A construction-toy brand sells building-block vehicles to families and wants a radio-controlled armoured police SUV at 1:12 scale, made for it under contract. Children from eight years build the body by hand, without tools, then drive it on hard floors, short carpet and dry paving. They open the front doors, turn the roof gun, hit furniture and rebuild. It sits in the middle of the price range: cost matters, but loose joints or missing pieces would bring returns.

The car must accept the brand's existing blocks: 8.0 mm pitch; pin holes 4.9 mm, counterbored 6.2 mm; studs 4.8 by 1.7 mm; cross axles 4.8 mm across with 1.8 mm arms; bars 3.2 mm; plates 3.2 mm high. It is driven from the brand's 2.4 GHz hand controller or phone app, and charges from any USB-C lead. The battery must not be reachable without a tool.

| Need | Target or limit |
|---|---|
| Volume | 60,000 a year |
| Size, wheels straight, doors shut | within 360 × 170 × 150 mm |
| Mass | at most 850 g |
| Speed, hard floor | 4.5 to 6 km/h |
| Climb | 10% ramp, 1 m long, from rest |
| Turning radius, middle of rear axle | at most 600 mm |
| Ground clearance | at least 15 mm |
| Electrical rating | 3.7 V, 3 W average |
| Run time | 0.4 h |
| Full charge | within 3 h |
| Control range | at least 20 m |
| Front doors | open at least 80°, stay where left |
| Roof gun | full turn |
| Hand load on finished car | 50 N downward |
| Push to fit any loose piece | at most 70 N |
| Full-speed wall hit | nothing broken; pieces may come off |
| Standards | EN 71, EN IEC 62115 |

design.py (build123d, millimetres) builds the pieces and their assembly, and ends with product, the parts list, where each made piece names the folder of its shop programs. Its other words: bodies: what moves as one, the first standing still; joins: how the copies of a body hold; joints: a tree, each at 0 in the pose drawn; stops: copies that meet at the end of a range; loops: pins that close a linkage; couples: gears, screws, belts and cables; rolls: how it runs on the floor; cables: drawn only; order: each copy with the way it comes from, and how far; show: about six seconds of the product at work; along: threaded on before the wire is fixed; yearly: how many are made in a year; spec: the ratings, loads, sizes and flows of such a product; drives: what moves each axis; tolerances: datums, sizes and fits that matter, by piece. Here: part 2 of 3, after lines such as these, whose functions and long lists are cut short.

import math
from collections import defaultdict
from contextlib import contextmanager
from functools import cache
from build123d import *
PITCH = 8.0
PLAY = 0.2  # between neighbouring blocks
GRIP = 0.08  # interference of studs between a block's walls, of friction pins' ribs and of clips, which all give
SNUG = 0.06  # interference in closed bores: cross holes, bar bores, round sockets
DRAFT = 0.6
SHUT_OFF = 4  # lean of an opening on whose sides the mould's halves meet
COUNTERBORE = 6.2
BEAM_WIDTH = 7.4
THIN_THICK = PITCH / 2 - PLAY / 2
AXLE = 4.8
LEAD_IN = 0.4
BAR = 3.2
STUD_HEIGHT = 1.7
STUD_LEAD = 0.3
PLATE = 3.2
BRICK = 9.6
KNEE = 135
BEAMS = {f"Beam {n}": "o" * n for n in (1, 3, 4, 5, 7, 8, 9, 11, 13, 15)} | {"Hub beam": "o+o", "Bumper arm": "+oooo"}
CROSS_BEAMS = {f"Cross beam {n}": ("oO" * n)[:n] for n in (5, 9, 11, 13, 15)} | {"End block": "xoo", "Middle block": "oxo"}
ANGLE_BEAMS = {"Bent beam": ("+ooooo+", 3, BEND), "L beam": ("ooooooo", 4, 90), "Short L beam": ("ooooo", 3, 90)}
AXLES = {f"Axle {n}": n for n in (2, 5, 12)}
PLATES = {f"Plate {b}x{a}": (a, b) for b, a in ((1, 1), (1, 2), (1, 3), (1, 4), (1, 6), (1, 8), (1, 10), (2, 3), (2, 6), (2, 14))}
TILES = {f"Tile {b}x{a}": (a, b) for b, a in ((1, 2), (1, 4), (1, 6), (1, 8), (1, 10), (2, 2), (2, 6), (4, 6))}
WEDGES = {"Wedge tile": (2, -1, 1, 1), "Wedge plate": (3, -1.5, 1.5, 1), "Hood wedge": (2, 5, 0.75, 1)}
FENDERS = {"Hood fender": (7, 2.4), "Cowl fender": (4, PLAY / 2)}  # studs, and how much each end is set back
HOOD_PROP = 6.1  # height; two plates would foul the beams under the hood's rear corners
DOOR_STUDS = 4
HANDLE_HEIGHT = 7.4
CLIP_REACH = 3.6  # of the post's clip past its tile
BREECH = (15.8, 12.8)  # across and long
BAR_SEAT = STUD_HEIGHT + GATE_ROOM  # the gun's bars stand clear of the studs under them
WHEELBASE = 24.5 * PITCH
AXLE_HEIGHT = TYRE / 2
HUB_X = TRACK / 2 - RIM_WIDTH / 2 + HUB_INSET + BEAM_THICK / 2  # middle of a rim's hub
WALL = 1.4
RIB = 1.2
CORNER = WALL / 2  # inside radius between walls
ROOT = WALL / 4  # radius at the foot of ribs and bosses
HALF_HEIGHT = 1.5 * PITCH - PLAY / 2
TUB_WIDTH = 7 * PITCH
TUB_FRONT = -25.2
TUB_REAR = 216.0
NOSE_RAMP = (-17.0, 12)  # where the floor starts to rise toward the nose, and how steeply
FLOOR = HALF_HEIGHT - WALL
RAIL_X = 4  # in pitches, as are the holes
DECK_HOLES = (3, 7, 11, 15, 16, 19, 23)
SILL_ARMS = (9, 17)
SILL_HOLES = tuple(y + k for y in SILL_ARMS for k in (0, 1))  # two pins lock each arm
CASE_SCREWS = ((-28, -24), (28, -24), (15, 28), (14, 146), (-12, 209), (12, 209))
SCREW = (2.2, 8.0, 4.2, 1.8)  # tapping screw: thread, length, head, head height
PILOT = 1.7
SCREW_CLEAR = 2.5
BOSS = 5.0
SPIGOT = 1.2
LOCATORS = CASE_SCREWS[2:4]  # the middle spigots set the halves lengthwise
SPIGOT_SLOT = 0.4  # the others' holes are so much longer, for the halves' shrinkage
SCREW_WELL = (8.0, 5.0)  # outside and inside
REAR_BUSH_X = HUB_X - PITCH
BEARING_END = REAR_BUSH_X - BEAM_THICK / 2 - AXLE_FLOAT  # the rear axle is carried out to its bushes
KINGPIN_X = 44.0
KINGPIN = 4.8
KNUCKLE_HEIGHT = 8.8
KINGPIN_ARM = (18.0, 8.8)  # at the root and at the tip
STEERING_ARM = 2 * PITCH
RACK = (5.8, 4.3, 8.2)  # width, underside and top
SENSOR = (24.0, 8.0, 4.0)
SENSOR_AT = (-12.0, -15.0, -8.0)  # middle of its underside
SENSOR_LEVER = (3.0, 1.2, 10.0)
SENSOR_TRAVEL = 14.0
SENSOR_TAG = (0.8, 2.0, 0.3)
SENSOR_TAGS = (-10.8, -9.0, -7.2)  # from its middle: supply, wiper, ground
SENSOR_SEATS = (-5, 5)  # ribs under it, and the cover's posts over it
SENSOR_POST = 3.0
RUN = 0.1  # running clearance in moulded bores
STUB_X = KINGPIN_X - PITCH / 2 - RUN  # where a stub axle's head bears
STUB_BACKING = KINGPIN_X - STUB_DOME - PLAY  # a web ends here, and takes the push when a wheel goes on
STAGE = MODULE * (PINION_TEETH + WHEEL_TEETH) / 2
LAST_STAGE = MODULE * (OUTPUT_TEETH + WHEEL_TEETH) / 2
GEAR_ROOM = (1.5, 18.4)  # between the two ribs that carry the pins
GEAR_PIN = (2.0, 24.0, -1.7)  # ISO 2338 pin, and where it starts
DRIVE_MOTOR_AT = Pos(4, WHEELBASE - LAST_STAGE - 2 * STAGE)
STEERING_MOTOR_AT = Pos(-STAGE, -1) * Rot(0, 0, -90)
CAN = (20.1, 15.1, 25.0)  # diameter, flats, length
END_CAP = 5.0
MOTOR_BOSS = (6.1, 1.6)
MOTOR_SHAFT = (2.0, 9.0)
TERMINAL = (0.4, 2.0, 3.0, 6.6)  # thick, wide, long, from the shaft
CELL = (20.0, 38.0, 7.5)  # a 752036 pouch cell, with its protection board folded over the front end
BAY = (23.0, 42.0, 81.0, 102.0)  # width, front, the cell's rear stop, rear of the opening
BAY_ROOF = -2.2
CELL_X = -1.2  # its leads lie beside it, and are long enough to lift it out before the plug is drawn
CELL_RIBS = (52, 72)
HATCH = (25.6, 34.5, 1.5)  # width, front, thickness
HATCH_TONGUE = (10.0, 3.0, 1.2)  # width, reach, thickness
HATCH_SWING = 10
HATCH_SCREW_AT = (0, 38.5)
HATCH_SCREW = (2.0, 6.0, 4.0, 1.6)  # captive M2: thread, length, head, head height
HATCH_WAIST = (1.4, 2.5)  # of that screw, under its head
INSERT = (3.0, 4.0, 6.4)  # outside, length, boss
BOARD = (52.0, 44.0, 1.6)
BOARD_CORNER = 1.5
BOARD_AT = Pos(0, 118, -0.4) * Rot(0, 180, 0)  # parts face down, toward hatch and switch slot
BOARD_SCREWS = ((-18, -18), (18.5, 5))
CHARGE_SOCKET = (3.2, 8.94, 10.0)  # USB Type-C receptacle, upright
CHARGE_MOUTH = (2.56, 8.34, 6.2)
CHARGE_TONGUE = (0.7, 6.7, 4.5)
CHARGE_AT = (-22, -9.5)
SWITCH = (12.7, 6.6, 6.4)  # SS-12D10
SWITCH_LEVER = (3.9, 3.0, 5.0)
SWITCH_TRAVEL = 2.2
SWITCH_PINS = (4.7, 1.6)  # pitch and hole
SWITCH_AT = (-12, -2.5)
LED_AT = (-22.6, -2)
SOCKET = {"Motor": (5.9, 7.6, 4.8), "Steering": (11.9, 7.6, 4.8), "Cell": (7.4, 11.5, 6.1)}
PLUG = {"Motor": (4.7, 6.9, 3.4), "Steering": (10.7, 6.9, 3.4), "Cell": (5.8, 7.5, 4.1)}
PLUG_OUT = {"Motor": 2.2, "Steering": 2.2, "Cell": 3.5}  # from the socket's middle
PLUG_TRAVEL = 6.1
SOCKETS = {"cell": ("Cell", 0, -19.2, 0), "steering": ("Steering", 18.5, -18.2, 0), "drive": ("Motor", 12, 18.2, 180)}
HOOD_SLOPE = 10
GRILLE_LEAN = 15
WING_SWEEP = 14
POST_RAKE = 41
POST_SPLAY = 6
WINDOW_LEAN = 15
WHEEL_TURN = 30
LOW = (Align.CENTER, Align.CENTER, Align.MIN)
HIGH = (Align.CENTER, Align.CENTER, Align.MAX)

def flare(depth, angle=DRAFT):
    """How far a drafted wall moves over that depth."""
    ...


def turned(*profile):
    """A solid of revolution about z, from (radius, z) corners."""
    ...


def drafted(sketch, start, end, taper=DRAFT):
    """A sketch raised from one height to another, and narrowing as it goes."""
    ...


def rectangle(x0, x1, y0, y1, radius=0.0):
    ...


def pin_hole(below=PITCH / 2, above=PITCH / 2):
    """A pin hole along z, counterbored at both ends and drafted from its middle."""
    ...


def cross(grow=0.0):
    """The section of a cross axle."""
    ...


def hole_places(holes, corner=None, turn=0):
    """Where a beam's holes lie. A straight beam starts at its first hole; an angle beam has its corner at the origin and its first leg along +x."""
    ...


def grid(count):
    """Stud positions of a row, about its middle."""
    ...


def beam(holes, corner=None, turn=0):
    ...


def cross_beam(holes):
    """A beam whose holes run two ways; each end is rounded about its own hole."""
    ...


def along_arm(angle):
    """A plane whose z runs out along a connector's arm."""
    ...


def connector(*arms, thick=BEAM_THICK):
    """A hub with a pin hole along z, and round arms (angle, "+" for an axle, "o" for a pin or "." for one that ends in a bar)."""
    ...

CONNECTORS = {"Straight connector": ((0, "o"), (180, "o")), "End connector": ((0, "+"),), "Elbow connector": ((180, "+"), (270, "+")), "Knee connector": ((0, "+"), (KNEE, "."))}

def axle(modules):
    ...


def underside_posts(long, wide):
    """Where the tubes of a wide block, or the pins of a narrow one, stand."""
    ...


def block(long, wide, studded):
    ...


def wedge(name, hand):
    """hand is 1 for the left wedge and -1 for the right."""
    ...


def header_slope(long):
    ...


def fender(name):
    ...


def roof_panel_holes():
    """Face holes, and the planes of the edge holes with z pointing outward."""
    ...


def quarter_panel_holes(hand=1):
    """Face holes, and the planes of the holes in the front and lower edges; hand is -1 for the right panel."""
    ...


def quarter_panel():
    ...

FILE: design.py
def make_sensor_body():
    """The origin is the middle of its underside; the solder tags point toward +y."""
    with BuildPart() as body:
        Box(*SENSOR, align=LOW)
        with Locations((0, 0, SENSOR[2])):
            Box(SENSOR_LEVER[0] + SENSOR_TRAVEL, SENSOR_LEVER[1] + RUN, SENSOR[2] / 2, align=HIGH, mode=Mode.SUBTRACT)
        with Locations(*[(x, (SENSOR[1] + SENSOR_TAG[1]) / 2, SENSOR[2] / 2) for x in SENSOR_TAGS]):
            Box(*SENSOR_TAG)
    return body.part


def make_sensor_lever():
    with BuildPart() as lever:
        with Locations((0, 0, SENSOR[2] / 2)):
            Box(*SENSOR_LEVER[:2], SENSOR_LEVER[2] + SENSOR[2] / 2, align=LOW)
        chamfer(lever.edges().group_by(Axis.Z)[-1], STUD_LEAD)
    return lever.part


def make_knuckle():
    """Kingpin along z, stub axle along x, steering arm toward -y; either side takes the same piece."""
    shoulder, tip = KNUCKLE_HEIGHT / 2 - RUN, HALF_HEIGHT - PLAY
    with BuildPart() as knuckle:
        with BuildSketch():
            SlotCenterPoint((0, -STEERING_ARM / 2), (0, 0), BEAM_WIDTH)
        extrude(amount=THIN_THICK / 2, both=True)
        with BuildSketch():
            Circle(BEAM_WIDTH / 2)
        extrude(amount=shoulder, both=True, taper=DRAFT)
        with Locations(Rot(0, 90, 0) * Pos(0, 0, -PITCH / 2)):
            Cylinder(BEAM_WIDTH / 2 + PLAY / 2, HUB_X - KINGPIN_X - PITCH - PLAY, align=LOW)
        half = [(BAR / 2 - LEAD_IN, BAR), (KINGPIN / 2, BAR), (KINGPIN / 2, shoulder), (KINGPIN / 2 - flare(tip - shoulder), tip - LEAD_IN), (KINGPIN / 2 - LEAD_IN, tip), (BAR / 2 - PLAY, tip)]
        add(turned((0, BAR), *half[1:], (0, tip)))
        add(turned((0, -BAR), *[(r, -z) for r, z in half[1:]], (0, -tip)))
        add(turned((0, -tip), (BAR / 2 - PLAY, -tip), (BAR / 2 - LEAD_IN, 0), (BAR / 2 - PLAY, tip), (0, tip)), mode=Mode.SUBTRACT)
        Cylinder(AXLE / 2 + RUN, 3 * PITCH, rotation=(0, 90, 0), mode=Mode.SUBTRACT)
        # The rack's pin is pressed in at the factory, and is gripped all round
        extrude(Pos(0, -STEERING_ARM) * cross(-GRIP), amount=PITCH / 2, both=True, mode=Mode.SUBTRACT)
    return knuckle.part


def can_outline(less=0.0):
    with BuildSketch() as outline:
        Circle((CAN[0] - less) / 2)
        Rectangle(CAN[0], CAN[1] - less, mode=Mode.INTERSECT)
    return outline.sketch


def make_motor():
    with BuildPart() as motor:
        extrude(can_outline(), amount=END_CAP - CAN[2])
        fillet(motor.faces().sort_by(Axis.Z)[-1].edges(), 0.9)
        extrude(Plane.XY.offset(END_CAP - CAN[2]) * can_outline(1), amount=-END_CAP)
        Cylinder(MOTOR_BOSS[0] / 2, MOTOR_BOSS[1], align=LOW)
        Cylinder(MOTOR_SHAFT[0] / 2 + 0.02, 2 * MOTOR_BOSS[1] + 2, mode=Mode.SUBTRACT)
        with Locations((0, 0, -CAN[2])):
            Cylinder(MOTOR_BOSS[0] / 2, TERMINAL[2] / 2, align=HIGH)
            with GridLocations(2 * TERMINAL[3], 1, 2, 1):
                Box(*TERMINAL[:3], align=HIGH)
    return motor.part


def make_motor_shaft():
    with BuildPart() as shaft:
        with Locations((0, 0, MOTOR_SHAFT[1])):
            Cylinder(MOTOR_SHAFT[0] / 2, MOTOR_SHAFT[1] + MOTOR_BOSS[1] + 0.9, align=HIGH)
        chamfer(shaft.edges().group_by(Axis.Z)[-1], 0.2)
    return shaft.part


def make_capacitor():
    """A ceramic disc with its leads spread to the motor's terminals."""
    with BuildPart() as capacitor:
        with Locations((0, 2.4, 0)):
            Cylinder(2.2, 1.4)
        Cylinder(0.25, 2 * TERMINAL[3] - TERMINAL[0], rotation=(0, 90, 0))
        Box(2.5, 1.2, 1.0)
    return capacitor.part


def make_gear_pin():
    with BuildPart() as pin:
        Cylinder(GEAR_PIN[0] / 2, GEAR_PIN[1], align=LOW)
    return pin.part


def make_screw():
    thread, length, head, height = SCREW
    with BuildPart() as screw:
        add(turned((0, -length), (0.2, -length), (thread / 2, 0.8 * thread - length), (thread / 2, 0), (head / 2, 0), (head / 2, 1.0), (1.4, height), (0, height)))
        with Locations((0, 0, height)), PolarLocations(0, 2, angular_range=180):
            Box(2.2, 0.5, 1.0, align=HIGH, mode=Mode.SUBTRACT)
    return screw.part


def make_hatch_screw():
    """Its waist turns freely in the hatch, whose hole is smaller than the thread."""
    (thread, length, head, height), (waist, neck) = HATCH_SCREW, HATCH_WAIST
    with BuildPart() as screw:
        add(turned((0, -length), (waist / 2, -length), (thread / 2, 0.3 - length), (thread / 2, -neck), (waist / 2, -neck), (waist / 2, 0), (head / 2, 0), (head / 2, 0.7), (1.2, height), (0, height)))
        with Locations((0, 0, height)), PolarLocations(0, 2, angular_range=180):
            Box(2.0, 0.5, 1.0, align=HIGH, mode=Mode.SUBTRACT)
    return screw.part


def make_insert():
    with BuildPart() as insert:
        Cylinder(INSERT[0] / 2, INSERT[1], align=HIGH)
        Cylinder(HATCH_SCREW[0] / 2, INSERT[1], align=HIGH, mode=Mode.SUBTRACT)
    return insert.part


def make_cell():
    with BuildPart() as cell:
        Box(*CELL, align=LOW)
        fillet(cell.edges().filter_by(Axis.Y), 0.3 * CELL[2])
    return cell.part


def make_board():
    with BuildPart() as board:
        with BuildSketch():
            RectangleRounded(*BOARD[:2], BOARD_CORNER)
            with Locations(*BOARD_SCREWS):
                Circle(SCREW_CLEAR / 2, mode=Mode.SUBTRACT)
            with Locations(SWITCH_AT), GridLocations(SWITCH_PINS[0], 1, 3, 1):
                Circle(SWITCH_PINS[1] / 2, mode=Mode.SUBTRACT)
        extrude(amount=BOARD[2])
    return board.part


def make_switch_body():
    with BuildPart() as body:
        Box(*SWITCH, align=LOW)
        with Locations((0, 0, SWITCH[2])):
            Box(SWITCH_LEVER[0] + SWITCH_TRAVEL, SWITCH_LEVER[1] + RUN, 2, align=HIGH, mode=Mode.SUBTRACT)
    return body.part


def make_switch_lever():
    with BuildPart() as lever:
        with Locations((SWITCH_TRAVEL / 2, 0, SWITCH[2] - 2)):
            Box(*SWITCH_LEVER[:2], SWITCH_LEVER[2] + 2, align=LOW)
    return lever.part


def socket_body(kind):
    """Its mouth faces -y."""
    with BuildPart() as socket:
        Box(*SOCKET[kind], align=LOW)
        add(plug_body(kind, -SNUG), mode=Mode.SUBTRACT)
    return socket.part


def plug_body(kind, grow=0.0):
    """As it sits in the socket, with its key on top."""
    (width, length, height), middle = PLUG[kind], SOCKET[kind][2] / 2
    with BuildPart() as plug:
        with Locations((0, -PLUG_OUT[kind], middle)):
            Box(width + grow, length, height + grow)
            Box(width / 3, length, middle, align=LOW)
    return plug.part


def make_motor_socket():
    return socket_body("Motor")


def make_motor_plug():
    return plug_body("Motor")


def make_steering_socket():
    return socket_body("Steering")


def make_steering_plug():
    return plug_body("Steering")


def make_charge_socket():
    with BuildPart() as socket:
        with BuildSketch():
            SlotOverall(CHARGE_SOCKET[1], CHARGE_SOCKET[0], rotation=90)
        extrude(amount=CHARGE_SOCKET[2])
        with BuildSketch(Plane.XY.offset(CHARGE_SOCKET[2])):
            SlotOverall(CHARGE_MOUTH[1], CHARGE_MOUTH[0], rotation=90)
        extrude(amount=-CHARGE_MOUTH[2], mode=Mode.SUBTRACT)
        with Locations((0, 0, CHARGE_SOCKET[2] - CHARGE_MOUTH[2])):
            Box(*CHARGE_TONGUE, align=LOW)
    return socket.part


def make_cell_socket():
    return socket_body("Cell")


def make_cell_plug():
    return plug_body("Cell")


def rib_plan():
    """The ribs of both gear trains: cradles and stops for the motor, and bearers for pins and axle."""
    can, (near, far), side = CAN[0] / 2, GEAR_ROOM, CAN[0] / 2 + RIB
    plan = []
    for place, reach in ((DRIVE_MOTOR_AT, 2 * STAGE + LAST_STAGE + PITCH), (STEERING_MOTOR_AT, 2 * STAGE + PITCH / 2)):
        spans = [(near - RIB, -side, reach), (far, STAGE / 2, reach), (GEAR_PIN[2] - PLAY - RIB, can + 0.6, 2 * STAGE + BAR), (-CAN[2] / 3, -side, side), (-2 * CAN[2] / 3, -side, side)]
        spans += [(-CAN[2] - RUN - RIB, way * (can - 2), way * side) for way in (1, -1)]
        plan += [(place * Pos(s + RIB / 2, (a + b) / 2), abs(b - a)) for s, a, b in spans]
    return plan


def kingpin_arm_plan(grow=0.0):
    root, tip = KINGPIN_ARM
    with BuildSketch() as plan:
        Polygon((TUB_WIDTH / 2 - WALL / 2, -root / 2 - grow), (KINGPIN_X, -tip / 2 - grow), (KINGPIN_X, tip / 2 + grow), (TUB_WIDTH / 2 - WALL / 2, root / 2 + grow), align=None)
        with Locations((KINGPIN_X, 0)):
            Circle(tip / 2 + grow)
        mirror(about=Plane.YZ)
    return plan.sketch


def post(at, diameter, start, end):
    """A round boss or core pin, of that diameter at its start, and drafted toward its end."""
    return Pos(at) * turned((0, start), (diameter / 2, start), (diameter / 2 - flare(abs(end - start)), end), (0, end))


def at_level(shapes, level):
    return shapes.filter_by_position(Axis.Z, level - RUN / 10, level + RUN / 10)


def pocket(sketch, mouth, floor):
    """A drafted hollow of straight sides, with all its corners rounded."""
    with BuildPart() as hollow:
        add(drafted(sketch, 0, abs(floor - mouth)))
        fillet(hollow.edges() - at_level(hollow.edges(), 0), CORNER)
    return Pos(0, 0, mouth) * (hollow.part if floor > mouth else hollow.part.mirror(Plane.XY))


def roots(part, level):
    """The edges on which ribs and bosses stand on the largest face at that height."""
    floor = at_level(part.faces().filter_by(Plane.XY), level).sort_by(SortBy.AREA)[-1]
    return [edge for wire in floor.inner_wires() for edge in wire.edges()]


def tub_shell(way):
    """A half from outside; behind the kingpin arms the base's lower edges follow the corner inside them."""
    half, top = TUB_WIDTH / 2, way * HALF_HEIGHT
    with BuildPart() as shell:
        add(drafted(rectangle(-half, half, TUB_FRONT, TUB_REAR, 2 * WALL), 0, top))
        if way < 0:
            fillet(at_level(shell.edges(), top), CORNER + WALL)
            add(drafted(rectangle(-half, half, TUB_FRONT, KINGPIN_ARM[0] / 2 + 2 * WALL, 2 * WALL), 0, top))
    return shell.part


def tub_room(way):
    """The hollow of a half, rounded between floor and walls; the base's floor rises toward the nose."""
    half = TUB_WIDTH / 2
    with BuildPart() as room:
        add(drafted(rectangle(WALL - half, half - WALL, TUB_FRONT + WALL, TUB_REAR - WALL, WALL), 0, way * FLOOR))
        if way < 0:
            add(nose_ramp(-FLOOR, TUB_FRONT, half), mode=Mode.SUBTRACT)
        fillet(room.edges().filter_by(lambda edge: way * edge.center().Z > FLOOR - 2 * WALL), CORNER)
    return room.part


def arm_channels(way):
    """The hollows of the kingpin arms, on both sides of their webs."""
    inner, outer, root = TUB_WIDTH / 2 + 1, KINGPIN_X - KINGPIN_ARM[1] / 2, KINGPIN_ARM[0] / 2 - WALL - 0.5
    with BuildSketch() as plan:
        Polygon((inner, WALL / 2), (outer, WALL / 2), (outer, root - WALL - 1), (inner, root), align=None)
    with BuildPart() as channels:
        add(pocket(plan.sketch, way * KNUCKLE_HEIGHT / 2, way * FLOOR))
        mirror(about=Plane.XZ)
        mirror(about=Plane.YZ)
    return channels.part


def tub_half(way):
    """What base and cover share: shell, kingpin arms, axle tubes, ribs, and the seats of motors and pins."""
    half, top, floor, under = TUB_WIDTH / 2, way * HALF_HEIGHT, way * FLOOR, way * KNUCKLE_HEIGHT / 2
    with BuildPart() as tub:
        add(tub_shell(way))
        add(drafted(kingpin_arm_plan(), under, top))
        add(arm_channels(way), mode=Mode.SUBTRACT)
        for side in (1, -1):
            with BuildSketch(Plane.XZ):
                Polygon((side * (half - WALL / 2), 0), (side * half, 0), (side * (half + 0.5), under), (side * (half - WALL / 2), under), align=None)
            extrude(amount=KINGPIN_ARM[0] / 2 + 1, both=True, taper=0)
            add(drafted(rectangle(*sorted((side * (half - WALL / 2), side * (STUB_BACKING + flare(KNUCKLE_HEIGHT / 2)))), -WALL / 2, WALL / 2), under, 0))
            add(post((side * KINGPIN_X, 0), KINGPIN + 2 * RUN + 2 * flare(HALF_HEIGHT), 0, top), mode=Mode.SUBTRACT)
        add(drafted(rectangle(-BEARING_END, BEARING_END, WHEELBASE - AXLE, WHEELBASE + AXLE), 0, way * (AXLE / 2 + WALL)))
        add(tub_room(way), mode=Mode.SUBTRACT)
        add([place * drafted(rectangle(-RIB / 2, RIB / 2, -length / 2, length / 2), floor, 0) for place, length in rib_plan()])
        for place in (DRIVE_MOTOR_AT, STEERING_MOTOR_AT):
            shaft = place * Plane.YZ.location
            seats = [extrude(Plane.XY.offset(-CAN[2]) * can_outline(-RUN), amount=CAN[2], mode=Mode.PRIVATE), Solid.make_cylinder((MOTOR_BOSS[0] + RUN) / 2, 2 * RIB)]
            seats += [Solid.make_cylinder(GEAR_PIN[0] / 2, GEAR_PIN[1], Plane((k * STAGE, 0, GEAR_PIN[2]))) for k in (1, 2)]
            add([shaft * seat for seat in seats], mode=Mode.SUBTRACT)
    return tub.part


def axle_bore():
    return Solid.make_cylinder(AXLE / 2 + RUN, 2 * TUB_WIDTH, Plane((-TUB_WIDTH, WHEELBASE, 0), z_dir=(1, 0, 0)))


def thrust_rib(way):
    """Ties the bearer beside the axle gear to the left wall, so that it takes the rear axle's thrust."""
    bearer = DRIVE_MOTOR_AT.position.X + GEAR_ROOM[1] + RIB / 2
    return drafted(rectangle(bearer, (TUB_WIDTH - WALL) / 2, WHEELBASE - RIB / 2, WHEELBASE + RIB / 2), way * FLOOR, way * (AXLE / 2 + PLAY))


def rack_notches():
    """Where the rack leaves the cover."""
    width, _, top = RACK
    half = width / 2 + RUN + flare(top + RUN, SHUT_OFF)
    return [drafted(rectangle(x - 2 * WALL, x + 2 * WALL, -STEERING_ARM - half, -STEERING_ARM + half), 0, top + RUN, SHUT_OFF) for x in (-TUB_WIDTH / 2, TUB_WIDTH / 2)]


def axle_gussets():
    """The ribs that carry the axle tubes' ends up into the cover's rails."""
    root, tube = (RAIL_X + 0.5) * PITCH, AXLE / 2 + WALL
    with BuildPart() as gussets:
        with BuildSketch(Plane.XZ.offset(-WHEELBASE)):
            Polygon((root, tube), (BEARING_END - PLAY, tube), (root, HALF_HEIGHT - PLAY), align=None)
            mirror(about=Plane.YZ)
        extrude(amount=WALL, both=True)
        add(drafted(rectangle(-TUB_WIDTH, TUB_WIDTH, WHEELBASE - WALL / 2 - RUN, WHEELBASE + WALL / 2 + RUN), tube, HALF_HEIGHT), mode=Mode.INTERSECT)
    return gussets.part


def make_cover():
    rail, half = RAIL_X * PITCH, TUB_WIDTH / 2
    first, last = (DECK_HOLES[0] - 0.5) * PITCH, WHEELBASE + PITCH
    coring = pocket(rectangle(*[way * (PITCH - RIB) / 2 for way in (-1, 1, -1, 1)]), 0, FLOOR)
    with BuildPart() as cover:
        add(tub_half(1))
        add(rack_notches(), mode=Mode.SUBTRACT)
        for side in (1, -1):
            a, b = sorted((side * (half - WALL / 2), side * (rail + PITCH / 2 + PLAY)))
            add(drafted(rectangle(a, b, first - PLAY, last, WALL / 2), 0, HALF_HEIGHT))
            holes = [Pos(side * rail, k * PITCH, PITCH) * pin_hole(below=PITCH) for k in DECK_HOLES]
            holes += [Pos(side * rail, k * PITCH, PITCH / 2) * pin_hole(above=PITCH) for k in SILL_HOLES]
            free = [k for k in range(DECK_HOLES[0], int(last / PITCH) + 1) if k not in DECK_HOLES + SILL_HOLES]
            holes += [Pos(side * (rail - RIB / 3), k * PITCH) * coring for k in free if abs(k * PITCH - WHEELBASE) > PITCH]
            holes += [post((side * rail, WHEELBASE + way * PITCH / 2), COUNTERBORE - PLAY, HALF_HEIGHT, AXLE / 2 + WALL) for way in (1, -1)]
            add(holes, mode=Mode.SUBTRACT)
        add(axle_gussets())
        # Two posts behind the rack keep the sensor down
        add([post((SENSOR_AT[0] + x, SENSOR_AT[1] + SENSOR[1] / 2), SENSOR_POST, FLOOR, SENSOR_AT[2] + SENSOR[2] + RUN) for x in SENSOR_SEATS])
        for at in CASE_SCREWS:
            if abs(at[0]) < half:
                add(post(at, BOSS + 2 * flare(FLOOR), FLOOR, 0))
            else:
                add(post(at, SCREW_WELL[0], 0, HALF_HEIGHT))
                add(post(at, SCREW_WELL[1], HALF_HEIGHT, SCREW[1] - LEAD_IN), mode=Mode.SUBTRACT)
            add(post(at, BOSS - 2 * PLAY, 0, -SPIGOT))
            add(post(at, PILOT + SNUG, -SPIGOT, SCREW[1] - WALL - LEAD_IN if abs(at[0]) == half else FLOOR - 2), mode=Mode.SUBTRACT)
        add(axle_bore(), mode=Mode.SUBTRACT)
        fillet(roots(cover.part, FLOOR), ROOT)
        add(thrust_rib(1))
    return cover.part


def bay_opening():
    """The cell's pocket, and behind it the window to its socket."""
    width, front, stop, rear = BAY
    with BuildPart() as opening:
        add(pocket(rectangle(-width / 2, width / 2, front, stop + RIB), -HALF_HEIGHT, BAY_ROOF))
        add(drafted(rectangle(-width / 2, width / 2, stop - PITCH, rear, 1), -HALF_HEIGHT, BAY_ROOF, SHUT_OFF))
    return opening.part


def hatch_recess():
    across, lip, thick = HATCH
    return drafted(rectangle(-across / 2 - PLAY, across / 2 + PLAY, lip - PLAY, BAY[3], 1), -HALF_HEIGHT, thick - HALF_HEIGHT)


def on_board(x, y):
    return tuple((BOARD_AT * Pos(x, y)).position)[:2]


def floor_openings():
    """For the switch, the charging socket and the status lamp."""
    with BuildPart() as openings:
        with BuildSketch(Plane.XY.offset(-FLOOR)):
            with Locations(on_board(*SWITCH_AT)):
                Rectangle(SWITCH_LEVER[0] + SWITCH_TRAVEL + 1, SWITCH_LEVER[1] + 1)
            with Locations(on_board(*CHARGE_AT)):
                SlotOverall(CHARGE_SOCKET[1] + 1, CHARGE_SOCKET[0] + 1, rotation=90)
            with Locations(on_board(*LED_AT)):
                Circle(1.2)
        extrude(amount=-2 * WALL)
    return openings.part


def nose_ramp(level, front, half_width):
    """The wedge by which a face at that level rises toward the nose."""
    start, angle = NOSE_RAMP
    with BuildPart() as ramp:
        with BuildSketch(Plane.YZ):
            Polygon((front, level), (start, level), (front, level + flare(start - front, angle)), align=None)
        extrude(amount=half_width, both=True)
    return ramp.part


def sensor_cradle():
    """Notched ribs: two across the sensor, and one along it from the wall."""
    (x, y, z), (long, wide, high) = SENSOR_AT, SENSOR
    with BuildPart() as cradle:
        plans = [rectangle(x + seat - RIB / 2, x + seat + RIB / 2, y - wide / 2 - RIB - RUN, y + wide / 2 + RIB + RUN) for seat in SENSOR_SEATS]
        plans += [rectangle(WALL / 2 - TUB_WIDTH / 2, x + long / 2 + RIB + RUN, y - RIB / 2, y + RIB / 2)]
        add([drafted(plan, -FLOOR, z + high / 2) for plan in plans])
        with BuildSketch(Plane.XY.offset(z)), Locations((x, y)):
            Rectangle(long + RUN, wide + RUN)
        extrude(amount=high, taper=-SHUT_OFF, mode=Mode.SUBTRACT)
    return cradle.part


def case_hole(at, diameter, depth):
    """In the base, for a spigot of the cover or its screw: round at the two locators, and elsewhere a slot along the car."""
    if at in LOCATORS:
        return post(at, diameter, 0, -depth)
    with BuildSketch() as slot, Locations(at):
        SlotCenterToCenter(SPIGOT_SLOT, diameter, rotation=90)
    return drafted(slot.sketch, 0, -depth)


def make_base():
    half, (width, front, stop, rear), (across, lip, thick) = TUB_WIDTH / 2, BAY, HATCH
    ledge = thick - HALF_HEIGHT
    with BuildPart() as base:
        add(tub_half(-1))
        for side in (1, -1):
            a, b = sorted((side * (half - WALL + PLAY), side * (half - PLAY / 2)))
            add(drafted(rectangle(a, b, -STEERING_ARM - RACK[0] / 2, -STEERING_ARM + RACK[0] / 2), 0, RACK[1] - RUN))  # the rack slides on these
        add(sensor_cradle())
        add(drafted(rectangle(-across / 2 - RIB, across / 2 + RIB, lip - RIB, rear + RIB, WALL), -FLOOR, ledge + RIB))
        with Locations((0, rear, -FLOOR)):
            Box(HATCH_TONGUE[0] + 2 * LEAD_IN, 2 * HATCH_TONGUE[1], 2 * RIB, align=LOW, mode=Mode.SUBTRACT)  # the hatch's tongue lies on the floor here
        add(drafted(rectangle(-width / 2 - RIB, width / 2 + RIB, front - RIB, stop + RIB, RIB), -FLOOR, BAY_ROOF + RIB))
        add(post(HATCH_SCREW_AT, INSERT[2], -FLOOR, ledge + HATCH_SCREW[1] + RIB))
        add([post(on_board(*at), BOSS + PLAY, -FLOOR, BOARD_AT.position.Z - BOARD[2]) for at in BOARD_SCREWS])
        add([post(at, SCREW_WELL[0], 0, -HALF_HEIGHT) if abs(at[0]) == half else post(at, SCREW_WELL[0], -FLOOR, 0) for at in CASE_SCREWS])
        fillet(roots(base.part, -FLOOR), ROOT)
        fillet(roots(base.part, ledge + RIB), ROOT)
        add(thrust_rib(-1))
        add(hatch_recess(), mode=Mode.SUBTRACT)
        add([bay_opening(), axle_bore(), nose_ramp(-HALF_HEIGHT, TUB_FRONT - PITCH, TUB_WIDTH), floor_openings()], mode=Mode.SUBTRACT)
        add(drafted(rectangle(-width / 2 - RIB / 2, 0, stop, stop + RIB - PLAY), BAY_ROOF + PLAY, ledge + RIB + PLAY))  # the cell's rear stop
        for y in CELL_RIBS:
            add(drafted(rectangle(CELL_X + CELL[0] / 2 + LEAD_IN, width / 2 + RIB / 2, y - RIB / 2, y + RIB / 2), BAY_ROOF + PLAY, ledge + CELL[2] / 2))
        add(post(HATCH_SCREW_AT, INSERT[0], ledge, ledge + HATCH_SCREW[1]), mode=Mode.SUBTRACT)
        add([post(on_board(*at), PILOT + SNUG, BOARD_AT.position.Z - BOARD[2], -FLOOR) for at in BOARD_SCREWS], mode=Mode.SUBTRACT)
        for at in CASE_SCREWS:
            add([case_hole(at, BOSS - PLAY, SPIGOT), case_hole(at, SCREW_CLEAR, BAR), post(at, SCREW_WELL[1], -HALF_HEIGHT, -SPIGOT - WALL)], mode=Mode.SUBTRACT)
    return base.part


def make_hatch():
    """The outer face lies at z = 0. A tongue hooks over the floor at the rear, and the front screw forms its way through its hole once, and then stays."""
    (across, lip, thick), (wide, reach, high), end = HATCH, HATCH_TONGUE, BAY[3] - PLAY
    with BuildPart() as hatch:
        with BuildSketch():
            add(rectangle(-across / 2, across / 2, lip, end, WALL))
            with Locations(HATCH_SCREW_AT):
                Circle(PILOT / 2, mode=Mode.SUBTRACT)
        extrude(amount=thick)
        with BuildSketch(Plane.XY.offset(thick)), Locations((0, end)):
            RectangleRounded(wide, 2 * reach, WALL)
        extrude(amount=high)
    return hatch.part


# ======== The sizes of each family that the kit holds


def make_axle_2():
    return axle(AXLES["Axle 2"])


def make_axle_12():
    return axle(AXLES["Axle 12"])


def make_beam_1():
    return beam(BEAMS["Beam 1"])


def make_beam_3():
    return beam(BEAMS["Beam 3"])


def make_beam_4():
    return beam(BEAMS["Beam 4"])


def make_beam_5():
    return beam(BEAMS["Beam 5"])


def make_beam_7():
    return beam(BEAMS["Beam 7"])


def make_beam_8():
    return beam(BEAMS["Beam 8"])


def make_beam_9():
    return beam(BEAMS["Beam 9"])


def make_beam_11():
    return beam(BEAMS["Beam 11"])


def make_beam_13():
    return beam(BEAMS["Beam 13"])


def make_beam_15():
    return beam(BEAMS["Beam 15"])


def make_bent_beam():
    return beam(*ANGLE_BEAMS["Bent beam"])


def make_bumper_arm():
    return beam(BEAMS["Bumper arm"])


def make_cowl_fender():
    return fender("Cowl fender")


def make_cross_beam_5():
    return cross_beam(CROSS_BEAMS["Cross beam 5"])


def make_cross_beam_9():
    return cross_beam(CROSS_BEAMS["Cross beam 9"])


def make_cross_beam_11():
    return cross_beam(CROSS_BEAMS["Cross beam 11"])


def make_cross_beam_13():
    return cross_beam(CROSS_BEAMS["Cross beam 13"])


def make_cross_beam_15():
    return cross_beam(CROSS_BEAMS["Cross beam 15"])


def make_elbow_connector():
    return connector(*CONNECTORS["Elbow connector"])


def make_end_connector():
    """Its hub is a little thin, so that it swings past the door post."""
    return connector(*CONNECTORS["End connector"], thick=BEAM_WIDTH)


def make_end_block():
    return cross_beam(CROSS_BEAMS["End block"])


def make_axle_5():
    return axle(AXLES["Axle 5"])


def make_header_slope_1():
    return header_slope(1)


def make_header_slope_2():
    return header_slope(2)


def make_hood_fender():
    return fender("Hood fender")


def make_hood_wedge_left():
    return wedge("Hood wedge", 1)


def make_hood_wedge_right():
    return wedge("Hood wedge", -1)


def make_hub_beam():
    return beam(BEAMS["Hub beam"])


def make_knee_connector():
    return connector(*CONNECTORS["Knee connector"])


def make_l_beam():
    return beam(*ANGLE_BEAMS["L beam"])


def make_middle_block():
    return cross_beam(CROSS_BEAMS["Middle block"])


def make_plate_1x1():
    return block(*PLATES["Plate 1x1"], studded=True)


def make_plate_1x2():
    return block(*PLATES["Plate 1x2"], studded=True)


def make_plate_1x3():
    return block(*PLATES["Plate 1x3"], studded=True)


def make_plate_1x4():
    return block(*PLATES["Plate 1x4"], studded=True)


def make_plate_1x6():
    return block(*PLATES["Plate 1x6"], studded=True)


def make_plate_1x8():
    return block(*PLATES["Plate 1x8"], studded=True)


def make_plate_1x10():
    return block(*PLATES["Plate 1x10"], studded=True)


def make_plate_2x3():
    return block(*PLATES["Plate 2x3"], studded=True)


def make_plate_2x6():
    return block(*PLATES["Plate 2x6"], studded=True)


def make_plate_2x14():
    return block(*PLATES["Plate 2x14"], studded=True)


def make_quarter_panel_left():
    return quarter_panel()


def make_quarter_panel_right():
    return mirror(quarter_panel(), about=Plane.XZ)


def make_short_l_beam():
    return beam(*ANGLE_BEAMS["Short L beam"])


def make_straight_connector():
    return connector(*CONNECTORS["Straight connector"])


def make_tile_1x2():
    return block(*TILES["Tile 1x2"], studded=False)


def make_tile_1x4():
    return block(*TILES["Tile 1x4"], studded=False)


def make_tile_1x6():
    return block(*TILES["Tile 1x6"], studded=False)


def make_tile_1x8():
    return block(*TILES["Tile 1x8"], studded=False)


def make_tile_1x10():
    return block(*TILES["Tile 1x10"], studded=False)


def make_tile_2x2():
    return block(*TILES["Tile 2x2"], studded=False)


def make_tile_2x6():
    return block(*TILES["Tile 2x6"], studded=False)


def make_tile_4x6():
    return block(*TILES["Tile 4x6"], studded=False)


def make_wedge_plate_left():
    return wedge("Wedge plate", 1)


def make_wedge_plate_right():
    return wedge("Wedge plate", -1)


def make_wedge_tile_left():
    return wedge("Wedge tile", 1)


def make_wedge_tile_right():
    return wedge("Wedge tile", -1)


# ======== The kit's elements

# Which face grips which, and how; an eye is a pin hole without draft. Pins and clips both snap in and grip by friction; only the snap is listed
FITS = {("pin", "hole"): "snap", ("pin", "eye"): "snap", ("axle", "cross"): "press", ("stud", "socket"): "press", ("bar", "cross"): "press", ("bar", "bore"): "press", ("bar", "clip"): "snap"}


def beam_faces(holes, *corner):
    return [("hole" if kind in "oO" else "cross", tuple(at)) for kind, at in zip(holes, hole_places(holes, *corner))]


def connector_faces(name):
    return [("hole", (0, 0, 0))] + [({"+": "cross", "o": "eye", ".": "bar"}[kind], tuple(along_arm(angle).z_dir * PITCH * (1 + (kind == ".")))) for angle, kind in CONNECTORS[name]]


def block_faces(long, wide, height=None):
    places = [(x, y) for x in grid(long) for y in grid(wide)]
    posts = [("socket" if wide > 1 else "bar", (x, y, 0)) for x, y in underside_posts(long, wide)]
    return [("socket", (x, y, 0)) for x, y in places] + posts + [("stud", (x, y, height)) for x, y in places if height]


def panel_faces(face, edges):
    return [("hole", (*at, 0)) for at in face] + [("eye", tuple(plane.origin)) for plane in edges]


def on_axis(kind, *places):
    return [(kind, (0, 0, z)) for z in places]


def shaft_faces(kind, start, end):
    """An axle or bar can be gripped anywhere; blocks sit on it at quarter pitches."""
    return on_axis(kind, *range(start, end + 1, int(PITCH / 4)))


def sideways(faces):
    return [(kind, (y, x, z)) for kind, (x, y, z) in faces]


HALF = PITCH / 2
SIDES = {"left": 1, "right": -1}
GUN_LINK = BRICK + STUD_HEIGHT + THIN_THICK / 2  # from the breech's face

GUN_CONE = GUN_LINK + THIN_THICK / 2
SHAPES = {name: beam_faces(holes) for name, holes in (BEAMS | CROSS_BEAMS | {"Link": "++"}).items()}
SHAPES |= {name: beam_faces(*spec) for name, spec in ANGLE_BEAMS.items()}
SHAPES |= {name: connector_faces(name) for name in CONNECTORS}
SHAPES |= {name: shaft_faces("axle", 2 - int(n * HALF), int(n * HALF) - 2) for name, n in AXLES.items()}
SHAPES |= {name: block_faces(*size, PLATE) for name, size in PLATES.items()} | {name: block_faces(*size) for name, size in TILES.items()}
SHAPES |= {f"{name} {side}": block_faces(WEDGES[name][0], 1, PLATE if name == "Wedge plate" else None) for name in ("Wedge tile", "Wedge plate") for side in SIDES}
SHAPES |= {f"Hood wedge {side}": block_faces(2, 1)[:2] for side in SIDES}
SHAPES |= {f"Quarter panel {side}": panel_faces(*quarter_panel_holes(hand)) for side, hand in SIDES.items()}
SHAPES |= {name: sideways(block_faces(long - 2, 1)) for name, (long, _) in FENDERS.items()}
SHAPES |= {
    "Pin": on_axis("pin", -HALF, HALF),
    "Smooth pin": on_axis("pin", -HALF, HALF),
    "Long pin": on_axis("pin", -HALF, HALF, 3 * HALF),
    "Axle pin": on_axis("pin", -HALF) + on_axis("axle", HALF, 1.5 * HALF),
    "Stud pin": on_axis("pin", -HALF) + on_axis("stud", 0) + on_axis("bore", 0),
    "Eye pin": [("eye", (0, 0, 0)), ("pin", (PITCH, 0, 0))],
    "Stub axle": on_axis("axle", HUB_X - STUB_X, HUB_X - STUB_X - PITCH),
    "Rear axle": on_axis("axle", HUB_X, -HUB_X, REAR_BUSH_X, -REAR_BUSH_X),
    "Axle joiner": on_axis("cross", -HALF, HALF),
    "Pin tube": on_axis("eye", -HALF, HALF),
    "Bush": on_axis("cross", 0),
    "Steering wheel": on_axis("cross", 0),
    "Post bar": shaft_faces("bar", 2, 30),
    "Window strut": on_axis("bore", HALF),
    "Short bar": on_axis("bar", BRICK - BAR_SEAT, GUN_LINK - BAR_SEAT),
    "Barrel": on_axis("bar", BRICK - BAR_SEAT, GUN_LINK - BAR_SEAT, GUN_CONE + BRICK - BAR_SEAT),
    "Louvre tile": block_faces(2, 1),
    "Corner tile": block_faces(1, 1),
    "Lamp": block_faces(1, 1),
    "Headlamp": block_faces(2, 2)[:4],
    "Header slope 1": block_faces(1, 1),
    "Header slope 2": sideways(block_faces(2, 1)),
    "Door panel": block_faces(DOOR_STUDS, DOOR_STUDS),
    "Hood prop": on_axis("stud", HOOD_PROP),
    "Mirror plate": sideways(block_faces(2, 1, PLATE)) + [("bore", (PITCH, y, PLATE / 2)) for y in grid(2)],  # its clips slide down the post
    "Middle post": block_faces(3, 1) + [("clip", (1.5 * PITCH + CLIP_REACH, 0, PLATE / 2))],
    "Handle tile": block_faces(1, 1) + on_axis("bar", HANDLE_HEIGHT),
    "Roof panel": panel_faces(*roof_panel_holes()),
    "Breech": [("eye", (0, y, PITCH)) for y in grid(2)] + [("stud", (x, y, BREECH[1])) for x in grid(2) for y in grid(2)],
    "Jumper plate": block_faces(2, 2) + [("stud", (x, 0, PLATE)) for x in grid(2)],
    "Round brick": on_axis("socket", 0) + on_axis("bore", BRICK),
    "Cone": on_axis("bore", BRICK),
    "Rim": on_axis("cross", 0) + [("hole", (x, 0, 0)) for x in (-PITCH, PITCH)],
    "Knuckle": [("cross", (0, -STEERING_ARM, 0))],
    "Chassis cover": [("hole", (side * RAIL_X * PITCH, k * PITCH, z)) for side in (1, -1) for rows, z in ((DECK_HOLES, PITCH), (SILL_HOLES, HALF)) for k in rows],
}
# One shape in another colour
COLOURS = {"Tan pin": "Pin", "Black long pin": "Long pin", "Black axle pin": "Axle pin", "Red lamp": "Lamp", "Grey axle 2": "Axle 2", "Grey axle 5": "Axle 5", "Grey joiner": "Axle joiner", "Grey link": "Link"}
# On the right side these lie the other way up; the rest are symmetric about their own x-z plane, or come in two hands
TURNED_OVER = {"Bent beam", "L beam", "Short L beam", "Knee connector", "Elbow connector", "Knuckle"}

OUT, IN, BACK, FORE, UP, DOWN = (Vector(v) for v in ((1, 0, 0), (-1, 0, 0), (0, 1, 0), (0, -1, 0), (0, 0, 1), (0, 0, -1)))
LAYER = PLATE / PITCH


class Kit:
    """Follows the building instructions, and keeps each copy's place, its body and its step.

    Places are in pitches, in the current frame. They are written for the left side; both() repeats them on the right.
    """

    def __init__(self):
        self.places, self.bodies, self.order = defaultdict(list), defaultdict(list), []
        self.frame, self.right, self.body, self.steps, self.groups = Pos(0, 0, AXLE_HEIGHT), False, "frame", self.order, 0

    def both(self):
        for self.right in (False, True):
            yield "right" if self.right else "left"
        self.right = False

    @contextmanager
    def on(self, at=(0, 0, 0), turn=(0, 0, 0), body=None):
        """A frame of its own, shifted in pitches and then turned; or another body."""
        before = self.frame, self.body
        self.frame, self.body = self.frame * Pos(Vector(at) * PITCH) * Rot(*turn), body or self.body
        yield
        self.frame, self.body = before

    @contextmanager
    def aside(self, name, way, travel=PITCH):
        """A module that is built first, and then goes on as one."""
        self.groups += 1
        name, outer, self.steps = f"{name} {self.groups}", self.steps, []
        yield
        outer += [{"group": name, "steps": self.steps}]
        self.steps = outer
        self.step(["@" + name], way, travel)

    def seen(self, vector):
        return Vector(-vector.X, vector.Y, vector.Z) if self.right else vector

    def direction(self, way):
        return self.seen((self.frame * Pos(way)).position - self.frame.position)

    def step(self, copies, way, travel):
        first = not any("put" in step for step in self.steps)
        self.steps.append({"put": copies} | ({} if first else {"from": [round(v, 5) for v in self.direction(way).normalized()], "travel": travel}))

    def place(self, name, location):
        """A copy at a location in millimetres, without a step."""
        plane = Plane(self.frame * location)
        if self.right:
            name = name.replace("left", "right") if "left" in name else name.replace("right", "left")
            plane = Plane(self.seen(plane.origin), self.seen(plane.x_dir), self.seen(plane.z_dir) * (-1 if name in TURNED_OVER else 1))
        self.places[name].append(plane.location)
        copy = f"{name}-{len(self.places[name])}"
        self.bodies[self.body].append(copy)
        return copy

    def fit(self, name, location, way, travel=4 * PITCH):
        self.step([copy := self.place(name, location)], way, travel)
        return copy

    def put(self, name, at, along, axis, way=None, travel=PITCH):
        """An element with its x along and its z on the axis; it comes from way, or else from the axis."""
        return self.fit(name, Plane(Vector(at) * PITCH, along, axis).location, way or axis, travel)

    def plug_in(self, copy, mouth, way):
        """A plug comes from way, and then goes into its socket's mouth."""
        self.steps.append({"put": [copy], "path": [[round(v, 3) for v in move] for move in (mouth * PLUG_TRAVEL, way * 2 * PITCH)]})

    def swing_in(self, copy, turn, *moves):
        """A lid that is hooked in at a slant, and then swung shut."""
        self.steps.append({"put": [copy], "turn": turn, "path": [[round(v, 3) for v in move] for move in moves]})

    def pins(self, way, *holes, name="Pin"):
        """Pins pushed into the holes at those places, from the side on which they then stand out."""
        along = UP if abs(way.Z) < 0.5 else OUT
        copies = [self.place(name, Plane((Vector(hole) + way / 2) * PITCH, along, way).location) for hole in holes]
        self.step(copies, way, PITCH)
        return copies

    def joins(self):
        """Every pair of gripping faces that meet within one body."""
        body_of, meeting = {copy: body for body, copies in self.bodies.items() for copy in copies}, defaultdict(list)
        for name, places in self.places.items():
            for number, place in enumerate(places, 1):
                plane, copy = Plane(place), f"{name}-{number}"
                origin, axes = tuple(plane.origin), [tuple(v) for v in (plane.x_dir, plane.y_dir, plane.z_dir)]
                for kind, at in SHAPES.get(COLOURS.get(name, name), ()):
                    spot = tuple(round(origin[i] + sum(v * axis[i] for v, axis in zip(at, axes)) + 1e-4, 2) for i in range(3))
                    meeting[body_of[copy], spot].append((kind, copy))
        pairs = {tuple(sorted((a, b))): FITS[male, female] for faces in meeting.values() for male, a in faces for female, b in faces if (male, female) in FITS and a != b}
        return [[*pair, how] for pair, how in pairs.items()]


# ======== Building instructions. Places are (x, y, z) in pitches, with z = 0 at axle height

SILL = 0.5  # levels
DECK = 2
ARCH = 5
BELT = 6
ROOF = 10
FLANK = 7  # the layer of the side walls and doors
OUTER = 9  # the layer of sills and arches
ROOF_RAIL = 6
A_POST = 8  # stations along the car
DOOR_HINGE = 9
B_FRAME = 16
C_FRAME = 19
TAIL_FRAME = 29
GUN_PIVOT = 12
BUMPER = -8
FRONT_ARCH = 3
REAR_ARCH = (21, 28)
WINDOWS = (13, 20)

kit = Kit()
put, pins, both = kit.put, kit.pins, kit.both
extra_joins, named = [], {}


def gear_train(train, motor_at):
    """Two cluster gears on their pins, each behind a spacer, and a motor with its pinion and capacitor, slid into mesh."""
    shaft = motor_at * Plane.YZ.location
    along = Plane(shaft).z_dir
    for k, name, sleeve in ((2, "Second gear", "Long spacer"), (1, "First gear", "Short spacer")):
        with kit.aside("gear", -along, 3 * PITCH):
            kit.fit("Gear pin", shaft * Pos(k * STAGE, 0, GEAR_PIN[2]), UP)
            kit.fit(sleeve, shaft * Pos(k * STAGE, 0, GEAR_ROOM[0] + PLAY / 2), along)
            with kit.on(body=f"{train} {name.lower()}"):
                kit.fit(name, shaft * Pos(k * STAGE, 0), along)
    with kit.aside("motor", -along, 2 * PITCH):
        motor = kit.place("Motor", shaft)
        with kit.on(body=f"{train} rotor"):
            rotor = kit.place("Motor shaft", shaft)
            kit.step([motor, rotor], UP, PITCH)
            pinion = kit.fit("Motor pinion", shaft, along)
        capacitor = kit.fit("Capacitor", shaft * Pos(0, 0, -CAN[2] - TERMINAL[2] + 0.7), -along)
    extra_joins.extend([[rotor, pinion, "press"], [capacitor, motor, "solder"]])
    return shaft


def chassis_unit():
    base = kit.fit("Chassis base", Location(), UP)
    extra_joins.append([kit.fit("Hatch insert", Pos(*HATCH_SCREW_AT, HATCH[2] - HALF_HEIGHT) * Rot(180, 0, 0), DOWN), base, "press"])
    with kit.aside("drive train", UP, 4 * PITCH):
        shaft = gear_train("drive", DRIVE_MOTOR_AT)
        with kit.on(body="rear axle"), kit.aside("rear axle", OUT):
            rear = put("Rear axle", (0, WHEELBASE / PITCH, 0), BACK, OUT)
            extra_joins.append([rear, kit.fit("Axle gear", shaft * Pos(2 * STAGE + LAST_STAGE, 0), OUT, 7 * PITCH), "press"])
    sensor = kit.place("Steering sensor", Pos(SENSOR_AT))
    with kit.on(body="rack"):
        kit.step([sensor, lever := kit.place("Sensor lever", Pos(SENSOR_AT))], UP, 4 * PITCH)
    with kit.aside("steering train", UP, 4 * PITCH):
        gear_train("steering", STEERING_MOTOR_AT)
    for side in both():
        with kit.on(body=f"{side} knuckle"), kit.aside("knuckle", UP, 4 * PITCH):
            put("Knuckle", (KINGPIN_X / PITCH, 0, 0), OUT, UP)
            put("Grey axle 2", (KINGPIN_X / PITCH, -STEERING_ARM / PITCH, 0.75), OUT, UP)
            with kit.on(turn=(WHEEL_TURN, 0, 0), body=f"{side} front wheel"):
                put("Stub axle", (STUB_X / PITCH, 0, 0), UP, OUT, IN, 4 * PITCH)
    with kit.on(body="rack"):
        extra_joins.append([lever, kit.fit("Rack", Pos(0, -STEERING_ARM), UP), "press"])
    with kit.aside("board", UP, 4 * PITCH):
        board, face = kit.fit("Control board", BOARD_AT, UP), BOARD_AT * Pos(0, 0, BOARD[2])
        switch = kit.place("Switch", face * Pos(SWITCH_AT))
        with kit.on(body="switch lever"):
            kit.step([switch, kit.place("Switch lever", face * Pos(SWITCH_AT))], DOWN, 2 * PITCH)
        extra_joins.extend([[switch, board, "solder"], [kit.fit("Charge socket", face * Pos(CHARGE_AT), DOWN), board, "solder"]])
        plugs = {}
        for name, (kind, x, y, turn) in SOCKETS.items():
            place = face * Pos(x, y) * Rot(0, 0, turn)
            socket, plug = kit.fit(f"{kind} socket", place, DOWN), kit.place(f"{kind} plug", place)
            plugs[name] = plug, -Plane(place).y_dir
            extra_joins.extend([[socket, board, "solder"], [plug, socket, "press"]])
    for at in BOARD_SCREWS:
        kit.fit("Screw", Pos(*on_board(*at), BOARD_AT.position.Z), UP)
    for name in ("steering", "drive"):
        kit.plug_in(*plugs[name], UP)
    kit.fit("Chassis cover", Location(), UP)
    for at in CASE_SCREWS:
        kit.fit("Screw", Pos(*at, -SPIGOT - WALL) * Rot(180, 0, 0), DOWN)
    kit.fit("Battery", Pos(CELL_X, (BAY[1] + BAY[2]) / 2, HATCH[2] - HALF_HEIGHT), DOWN)
    kit.plug_in(*plugs["cell"], DOWN)
    swing = {"at": [0, BAY[3] - PLAY, AXLE_HEIGHT - HALF_HEIGHT], "axis": [1, 0, 0], "angle": HATCH_SWING}
    kit.swing_in(kit.place("Battery hatch", Pos(0, 0, -HALF_HEIGHT)), swing, FORE.rotate(Axis.X, HATCH_SWING) * 2 * HATCH_TONGUE[1], DOWN * 2 * PITCH)
    kit.fit("Hatch screw", Pos(*HATCH_SCREW_AT, -HALF_HEIGHT) * Rot(180, 0, 0), DOWN)


def sills():
    for _ in both():
        pins(DOWN, *[(RAIL_X, y, SILL) for y in SILL_HOLES])
        for y in SILL_ARMS:
            put("Short L beam", (RAIL_X, y, SILL - 1), OUT, UP, DOWN)
        with kit.aside("sill", UP):
            put("Cross beam 11", (FLANK, 8, SILL), BACK, OUT)
            pins(DOWN, *[(FLANK, y, SILL) for y in SILL_ARMS])
            pins(OUT, (FLANK, 10, SILL))
            pins(OUT, (FLANK, 18, SILL), name="Long pin")
            put("Beam 13", (FLANK + 1, 6, SILL), BACK, OUT)
            pins(OUT, *[(FLANK + 1, y, SILL) for y in (6, 8, 17)])
            put("Beam 13", (OUTER, 7, SILL), BACK, OUT, travel=2 * PITCH)
            put("Beam 1", (OUTER, 6, SILL), BACK, OUT)
            put("Long pin", (FLANK + 0.5, 7, SILL), UP, OUT, IN, 2 * PITCH)
            pins(IN, (OUTER, 19, SILL))
            put("Beam 1", (FLANK + 1, 19, SILL), BACK, IN)
            pins(UP, (FLANK, 11, SILL), (FLANK, 15, SILL), name="Stud pin")
            put("Tile 1x10", (FLANK, 13.5, SILL + 0.5), BACK, UP)


def front_frame():
    for _ in both():
        with kit.aside("nose rail", UP, 2 * PITCH):
            put("Cross beam 15", (RAIL_X, -5, DECK), BACK, UP)
            pins(UP, (RAIL_X, -3, DECK), name="Black long pin")
            pins(UP, (RAIL_X, 5, DECK))
            put("Cross beam 9", (RAIL_X, -3, DECK + 1), BACK, UP, travel=2 * PITCH)
            pins(DOWN, (RAIL_X, 3, DECK))
            put("Long pin", (RAIL_X, 7, DECK - 0.5), OUT, UP, DOWN, 2 * PITCH)
            pins(IN, (RAIL_X, 0, DECK))
            pins(IN, (RAIL_X, -4, DECK), (RAIL_X, 0, DECK + 1), name="Long pin")
            put("Beam 3", (3, -4, 1), UP, IN, travel=2 * PITCH)
            put("Beam 4", (3, 0, DECK), UP, IN, travel=2 * PITCH)
            pins(IN, (3, -4, 1), (3, -4, 3))
            put("Beam 7", (2, -5, 3), BACK, IN)
            with kit.aside("lower arm", IN):
                put("Bumper arm", (2, BUMPER, 1), BACK, IN)
                pins(OUT, (2, -5, 1), name="Axle pin")
                put("Middle block", (3, -5, 0), UP, FORE, OUT)
            put("Bumper arm", (2, BUMPER, 2), BACK, IN)
            pins(IN, (2, -5, 2), name="Axle pin")
            put("Bush", (1, -5, 2), UP, IN)
            with kit.on((0, -5, 3), (-GRILLE_LEAN, 0, 0)):
                pins(IN, (2, 0, 0), name="Axle pin")
                put("End block", (1, 0, 0), UP, FORE, IN)
                pins(FORE, (1, 0, 1), (1, 0, 2), name="Stud pin")


def lamp_bar():
    with kit.aside("lamp bar", UP):
        put("Cross beam 11", (-5, -3, 4), OUT, FORE)
        for _ in both():
            pins(FORE, (3, -3, 4), (5, -3, 4))
            put("Beam 5", (3, -4, 4), OUT, FORE)
            pins(FORE, (6, -4, 4), (7, -4, 4), name="Stud pin")
            put("Headlamp", (6.5, -4.5, 4.5), OUT, FORE)


def nose():
    with kit.aside("bumper tubes", FORE, 2 * PITCH):
        put("Grey link", (1.25, BUMPER, 1), UP, OUT)
        for z in (1, 2):
            put("Grey joiner", (0, BUMPER, z), BACK, OUT, FORE)
        put("Grey link", (-1.25, BUMPER, 1), UP, OUT, FORE)
    for z in (1, 2):
        put("Grey axle 5", (0, BUMPER, z), UP, OUT, travel=5 * PITCH)
    for _ in both():
        pins(FORE, (3, -5, 0), (3, -5, 2), name="Stud pin")
        put("Plate 2x3", (3.5, -5.5, 1), UP, FORE)
        put("Wedge tile right", (3, -5.5 - LAYER, 0.5), UP, FORE)
        put("Wedge tile left", (3.5, -5.5 - LAYER, 2), OUT, FORE)
        # The wing is turned back against a buffer on the nose rail, which keeps it out of the tyre's sweep
        with kit.on((RAIL_X + 1, -2, DECK + 1)), kit.aside("wing buffer", OUT):
            put("Eye pin", (0, 0, 0), IN, FORE)
            pins(FORE, (0, 0, 0), name="Stud pin")
            for k in range(3):
                put("Plate 1x1", (0, -0.5 - k * LAYER, 0), OUT, FORE)
            put("Corner tile", (0, -0.5 - 3 * LAYER, 0), UP if kit.right else DOWN, FORE)
        with kit.on((RAIL_X, -5, 3), (0, 0, WING_SWEEP)):
            pins(UP, (0, 0, -1), name="Axle pin")
            with kit.aside("wing", UP):
                put("End block", (0, 0, 0), OUT, FORE)
                pins(FORE, (1, 0, 0), (2, 0, 0), name="Stud pin")
                put("Plate 1x3", (2, -0.5, 0), OUT, FORE)
                put("Wedge plate left", (2, -0.5 - LAYER, 0), IN, FORE)
                put("Lamp", (1, -0.5 - 2 * LAYER, 0), OUT, FORE)
                put("Red lamp", (3, -0.5 - 2 * LAYER, 0), OUT, FORE)


def grille():
    with kit.on((0, -5, 3), (-GRILLE_LEAN, 0, 0)):
        face = -0.5 - LAYER
        for z in (1, 2):
            put("Plate 1x10", (0, -0.5, z), OUT, FORE)
        put("Tile 1x8", (0, face, 2), OUT, FORE)
        put("Corner tile", (4.5, face, 2), OUT, FORE)
        put("Corner tile", (-4.5, face, 2), UP, FORE)
        put("Tile 2x6", (0, face, 0.5), IN, FORE)
        for _ in both():
            put("Wedge tile left", (4, face, 1), IN, FORE)


def scuttle():
    """The cross members under the windscreen, with the front walls and arches."""
    y = A_POST - 1
    put("Cross beam 15", (-FLANK, y, 3), OUT, FORE, UP)
    for _ in both():
        pins(UP, (6, y, 3), name="Long pin")
        put("L beam", (6, y, 4), FORE, DOWN, UP, 2 * PITCH)
        pins(UP, (4, y, 4), (6, 3, 4), (6, 5, 4), name="Black long pin")
        put("Cross beam 5", (6, 2, ARCH), BACK, OUT, UP, 2 * PITCH)
    put("Cross beam 15", (-FLANK, y, ARCH), OUT, FORE, UP, 2 * PITCH)
    with kit.aside("dashboard", UP):
        put("Cross beam 11", (-5, y, BELT), OUT, FORE)
        pins(BACK, (3, y, BELT), name="Axle pin")
        put("Steering wheel", (3, y + 1, BELT), UP, BACK)
        for _ in both():
            put("Eye pin", (5, y - 1, BELT), BACK, OUT, FORE)
    for row in (3, 5):
        put("Beam 13", (-6, row, BELT), OUT, UP)
    for _ in both():
        pins(OUT, (6, 6, ARCH))
        pins(OUT, (6, 4, ARCH), name="Long pin")
        put("Beam 5", (FLANK, 2, ARCH), BACK, OUT, travel=2 * PITCH)
        pins(OUT, (FLANK, FRONT_ARCH - 1, ARCH), name="Long pin")
        put("Beam 7", (FLANK + 1, -2, ARCH), BACK, OUT, travel=2 * PITCH)
        pins(OUT, (FLANK + 1, FRONT_ARCH - 2, ARCH))
        put("Bent beam", (OUTER, FRONT_ARCH, ARCH), FORE, OUT)
        pins(OUT, (FLANK, 5, ARCH), name="Stud pin")
        put("Tile 1x2", (FLANK + 0.5, 5.5, ARCH), BACK, OUT)
        with kit.on((6, y - 1, BELT), (-POST_RAKE, 0, 0)):
            pins(OUT, (-1, 0, 0), name="Black axle pin")
            with kit.on((0.25, 0, 0)), kit.aside("windscreen post", OUT):
                put("End block", (0, 0, 0), UP, FORE)
                pins(FORE, (0, 0, 2), name="Stud pin")
                with kit.on((0, -0.5, 2), (0, -POST_SPLAY, 0)):
                    put("Tile 1x4", (0, 0, 0.5), UP, FORE)
                    put("Plate 1x2", (0, LAYER, 1.5), UP, FORE, BACK)


def hood():
    with kit.on((0, 0, ARCH), (HOOD_SLOPE, 0, 0)):
        z = [0.5 + k * LAYER for k in range(5)]
        for _ in both():
            pins(IN, (3, 0, 0), name="Axle pin")
            put("End block", (2, 0, 0), BACK, UP, IN)
            pins(UP, (2, 1, 0), (2, 2, 0), name="Stud pin")
        with kit.aside("hood", UP):
            put("Plate 2x14", (0, 1.5, z[1]), OUT, UP)
            for _ in both():
                put("Plate 1x8", (4, 1, z[0]), OUT, UP, DOWN)
                put("Plate 1x6", (3, 2, z[0]), OUT, UP, DOWN)
                put("Hood prop", (6.5, 2, z[1] - HOOD_PROP / PITCH), OUT, UP, DOWN)
                put("Hood fender", (7.5, -1, z[1]), OUT, UP)
                put("Tile 4x6", (5, -1.5, z[2]), BACK, UP)
                put("Plate 1x4", (5, 2, z[2]), OUT, UP)
                put("Hood wedge left", (3.5, 1.5, z[3]), FORE, UP)
            put("Plate 2x14", (0, -1.5, z[1]), OUT, UP, DOWN)
            for y in (1.5, -0.5, -2.5):
                put("Plate 2x6", (0, y, z[2]), OUT, UP)
            for _ in both():
                put("Plate 1x2", (2.5, -3.5, z[1]), BACK, UP, DOWN)
                put("Plate 1x1", (2.5, -3, z[3]), OUT, UP)
            put("Tile 1x6", (0, -4, z[2]), IN, UP)
            put("Tile 1x4", (0, -3, z[3]), IN, UP)
            for name, y in (("Plate 2x6", -1.5), ("Plate 2x6", 0.5), ("Plate 1x6", 2)):
                put(name, (0, y, z[3]), OUT, UP)
            put("Tile 2x6", (0, 1.5, z[4]), OUT, UP)
            for x in (-2, 0, 2):
                for y in (-2, -1, 0):
                    put("Louvre tile", (x, y, z[4]), OUT, UP)


def cowl():
    z = BELT + 0.5
    for row in (3, 5):
        for _ in both():
            pins(UP, (4, row, BELT), name="Stud pin")
        put("Plate 1x10", (0, row, z), OUT, UP)
    for side in both():
        with kit.aside("cowl fender", UP, 2 * PITCH):
            put("Tile 2x6", (4, 3.5, z + LAYER), IN * SIDES[side], UP)
            put("Plate 1x2", (6, 4, z), OUT, UP, DOWN)
            put("Plate 1x1", (6.5, 4, z - LAYER), OUT, UP, DOWN)
            put("Plate 1x2", (7, 4, z - 2 * LAYER), OUT, UP, DOWN)
            put("Cowl fender", (7.5, 4.5, z - LAYER), OUT, UP)
        put("Tile 1x6", (4, 5, z + LAYER), OUT * SIDES[side], UP)
    put("Tile 2x2", (0, 3.5, z + LAYER), IN, UP)
    put("Tile 1x2", (0, 5, z + LAYER), OUT, UP)


def mirrors():
    for _ in both():
        pins(OUT, (FLANK + 1, -1, ARCH), (FLANK + 1, -2, ARCH), name="Tan pin")
        put("End block", (OUTER, -3, ARCH), BACK, OUT)
        put("Post bar", (OUTER, -3, ARCH - 0.75), OUT, UP, travel=2 * PITCH)
        put("Mirror plate", (OUTER - 1, -3 + LAYER / 2, 7.5), OUT, FORE, UP, 3 * PITCH)
        put("Tile 1x2", (OUTER - 1, -3 - LAYER / 2, 7.5), UP, FORE)


def window(y):
    """A pillar that stands on the belt rail's pin, a top bar, and a raked front tube that hangs free."""
    with kit.on((FLANK, y, BELT), (0, -WINDOW_LEAN, 0)), kit.aside("window", BACK, 2 * PITCH):
        put("End connector", (0, 0, 0), UP, BACK)
        put("Axle 2", (0, 0, 1.5), OUT, UP)
        put("Elbow connector", (0, 0, 3), BACK, OUT, UP)
        put("Axle 2", (0, -1.5, 3), OUT, FORE)
        put("Knee connector", (0, -3, 3), BACK, IN, FORE)
        with kit.on((0, -3, 3), (180 - KNEE, 0, 0)):
            put("Window strut", (0, -1.5, 0), OUT, FORE)
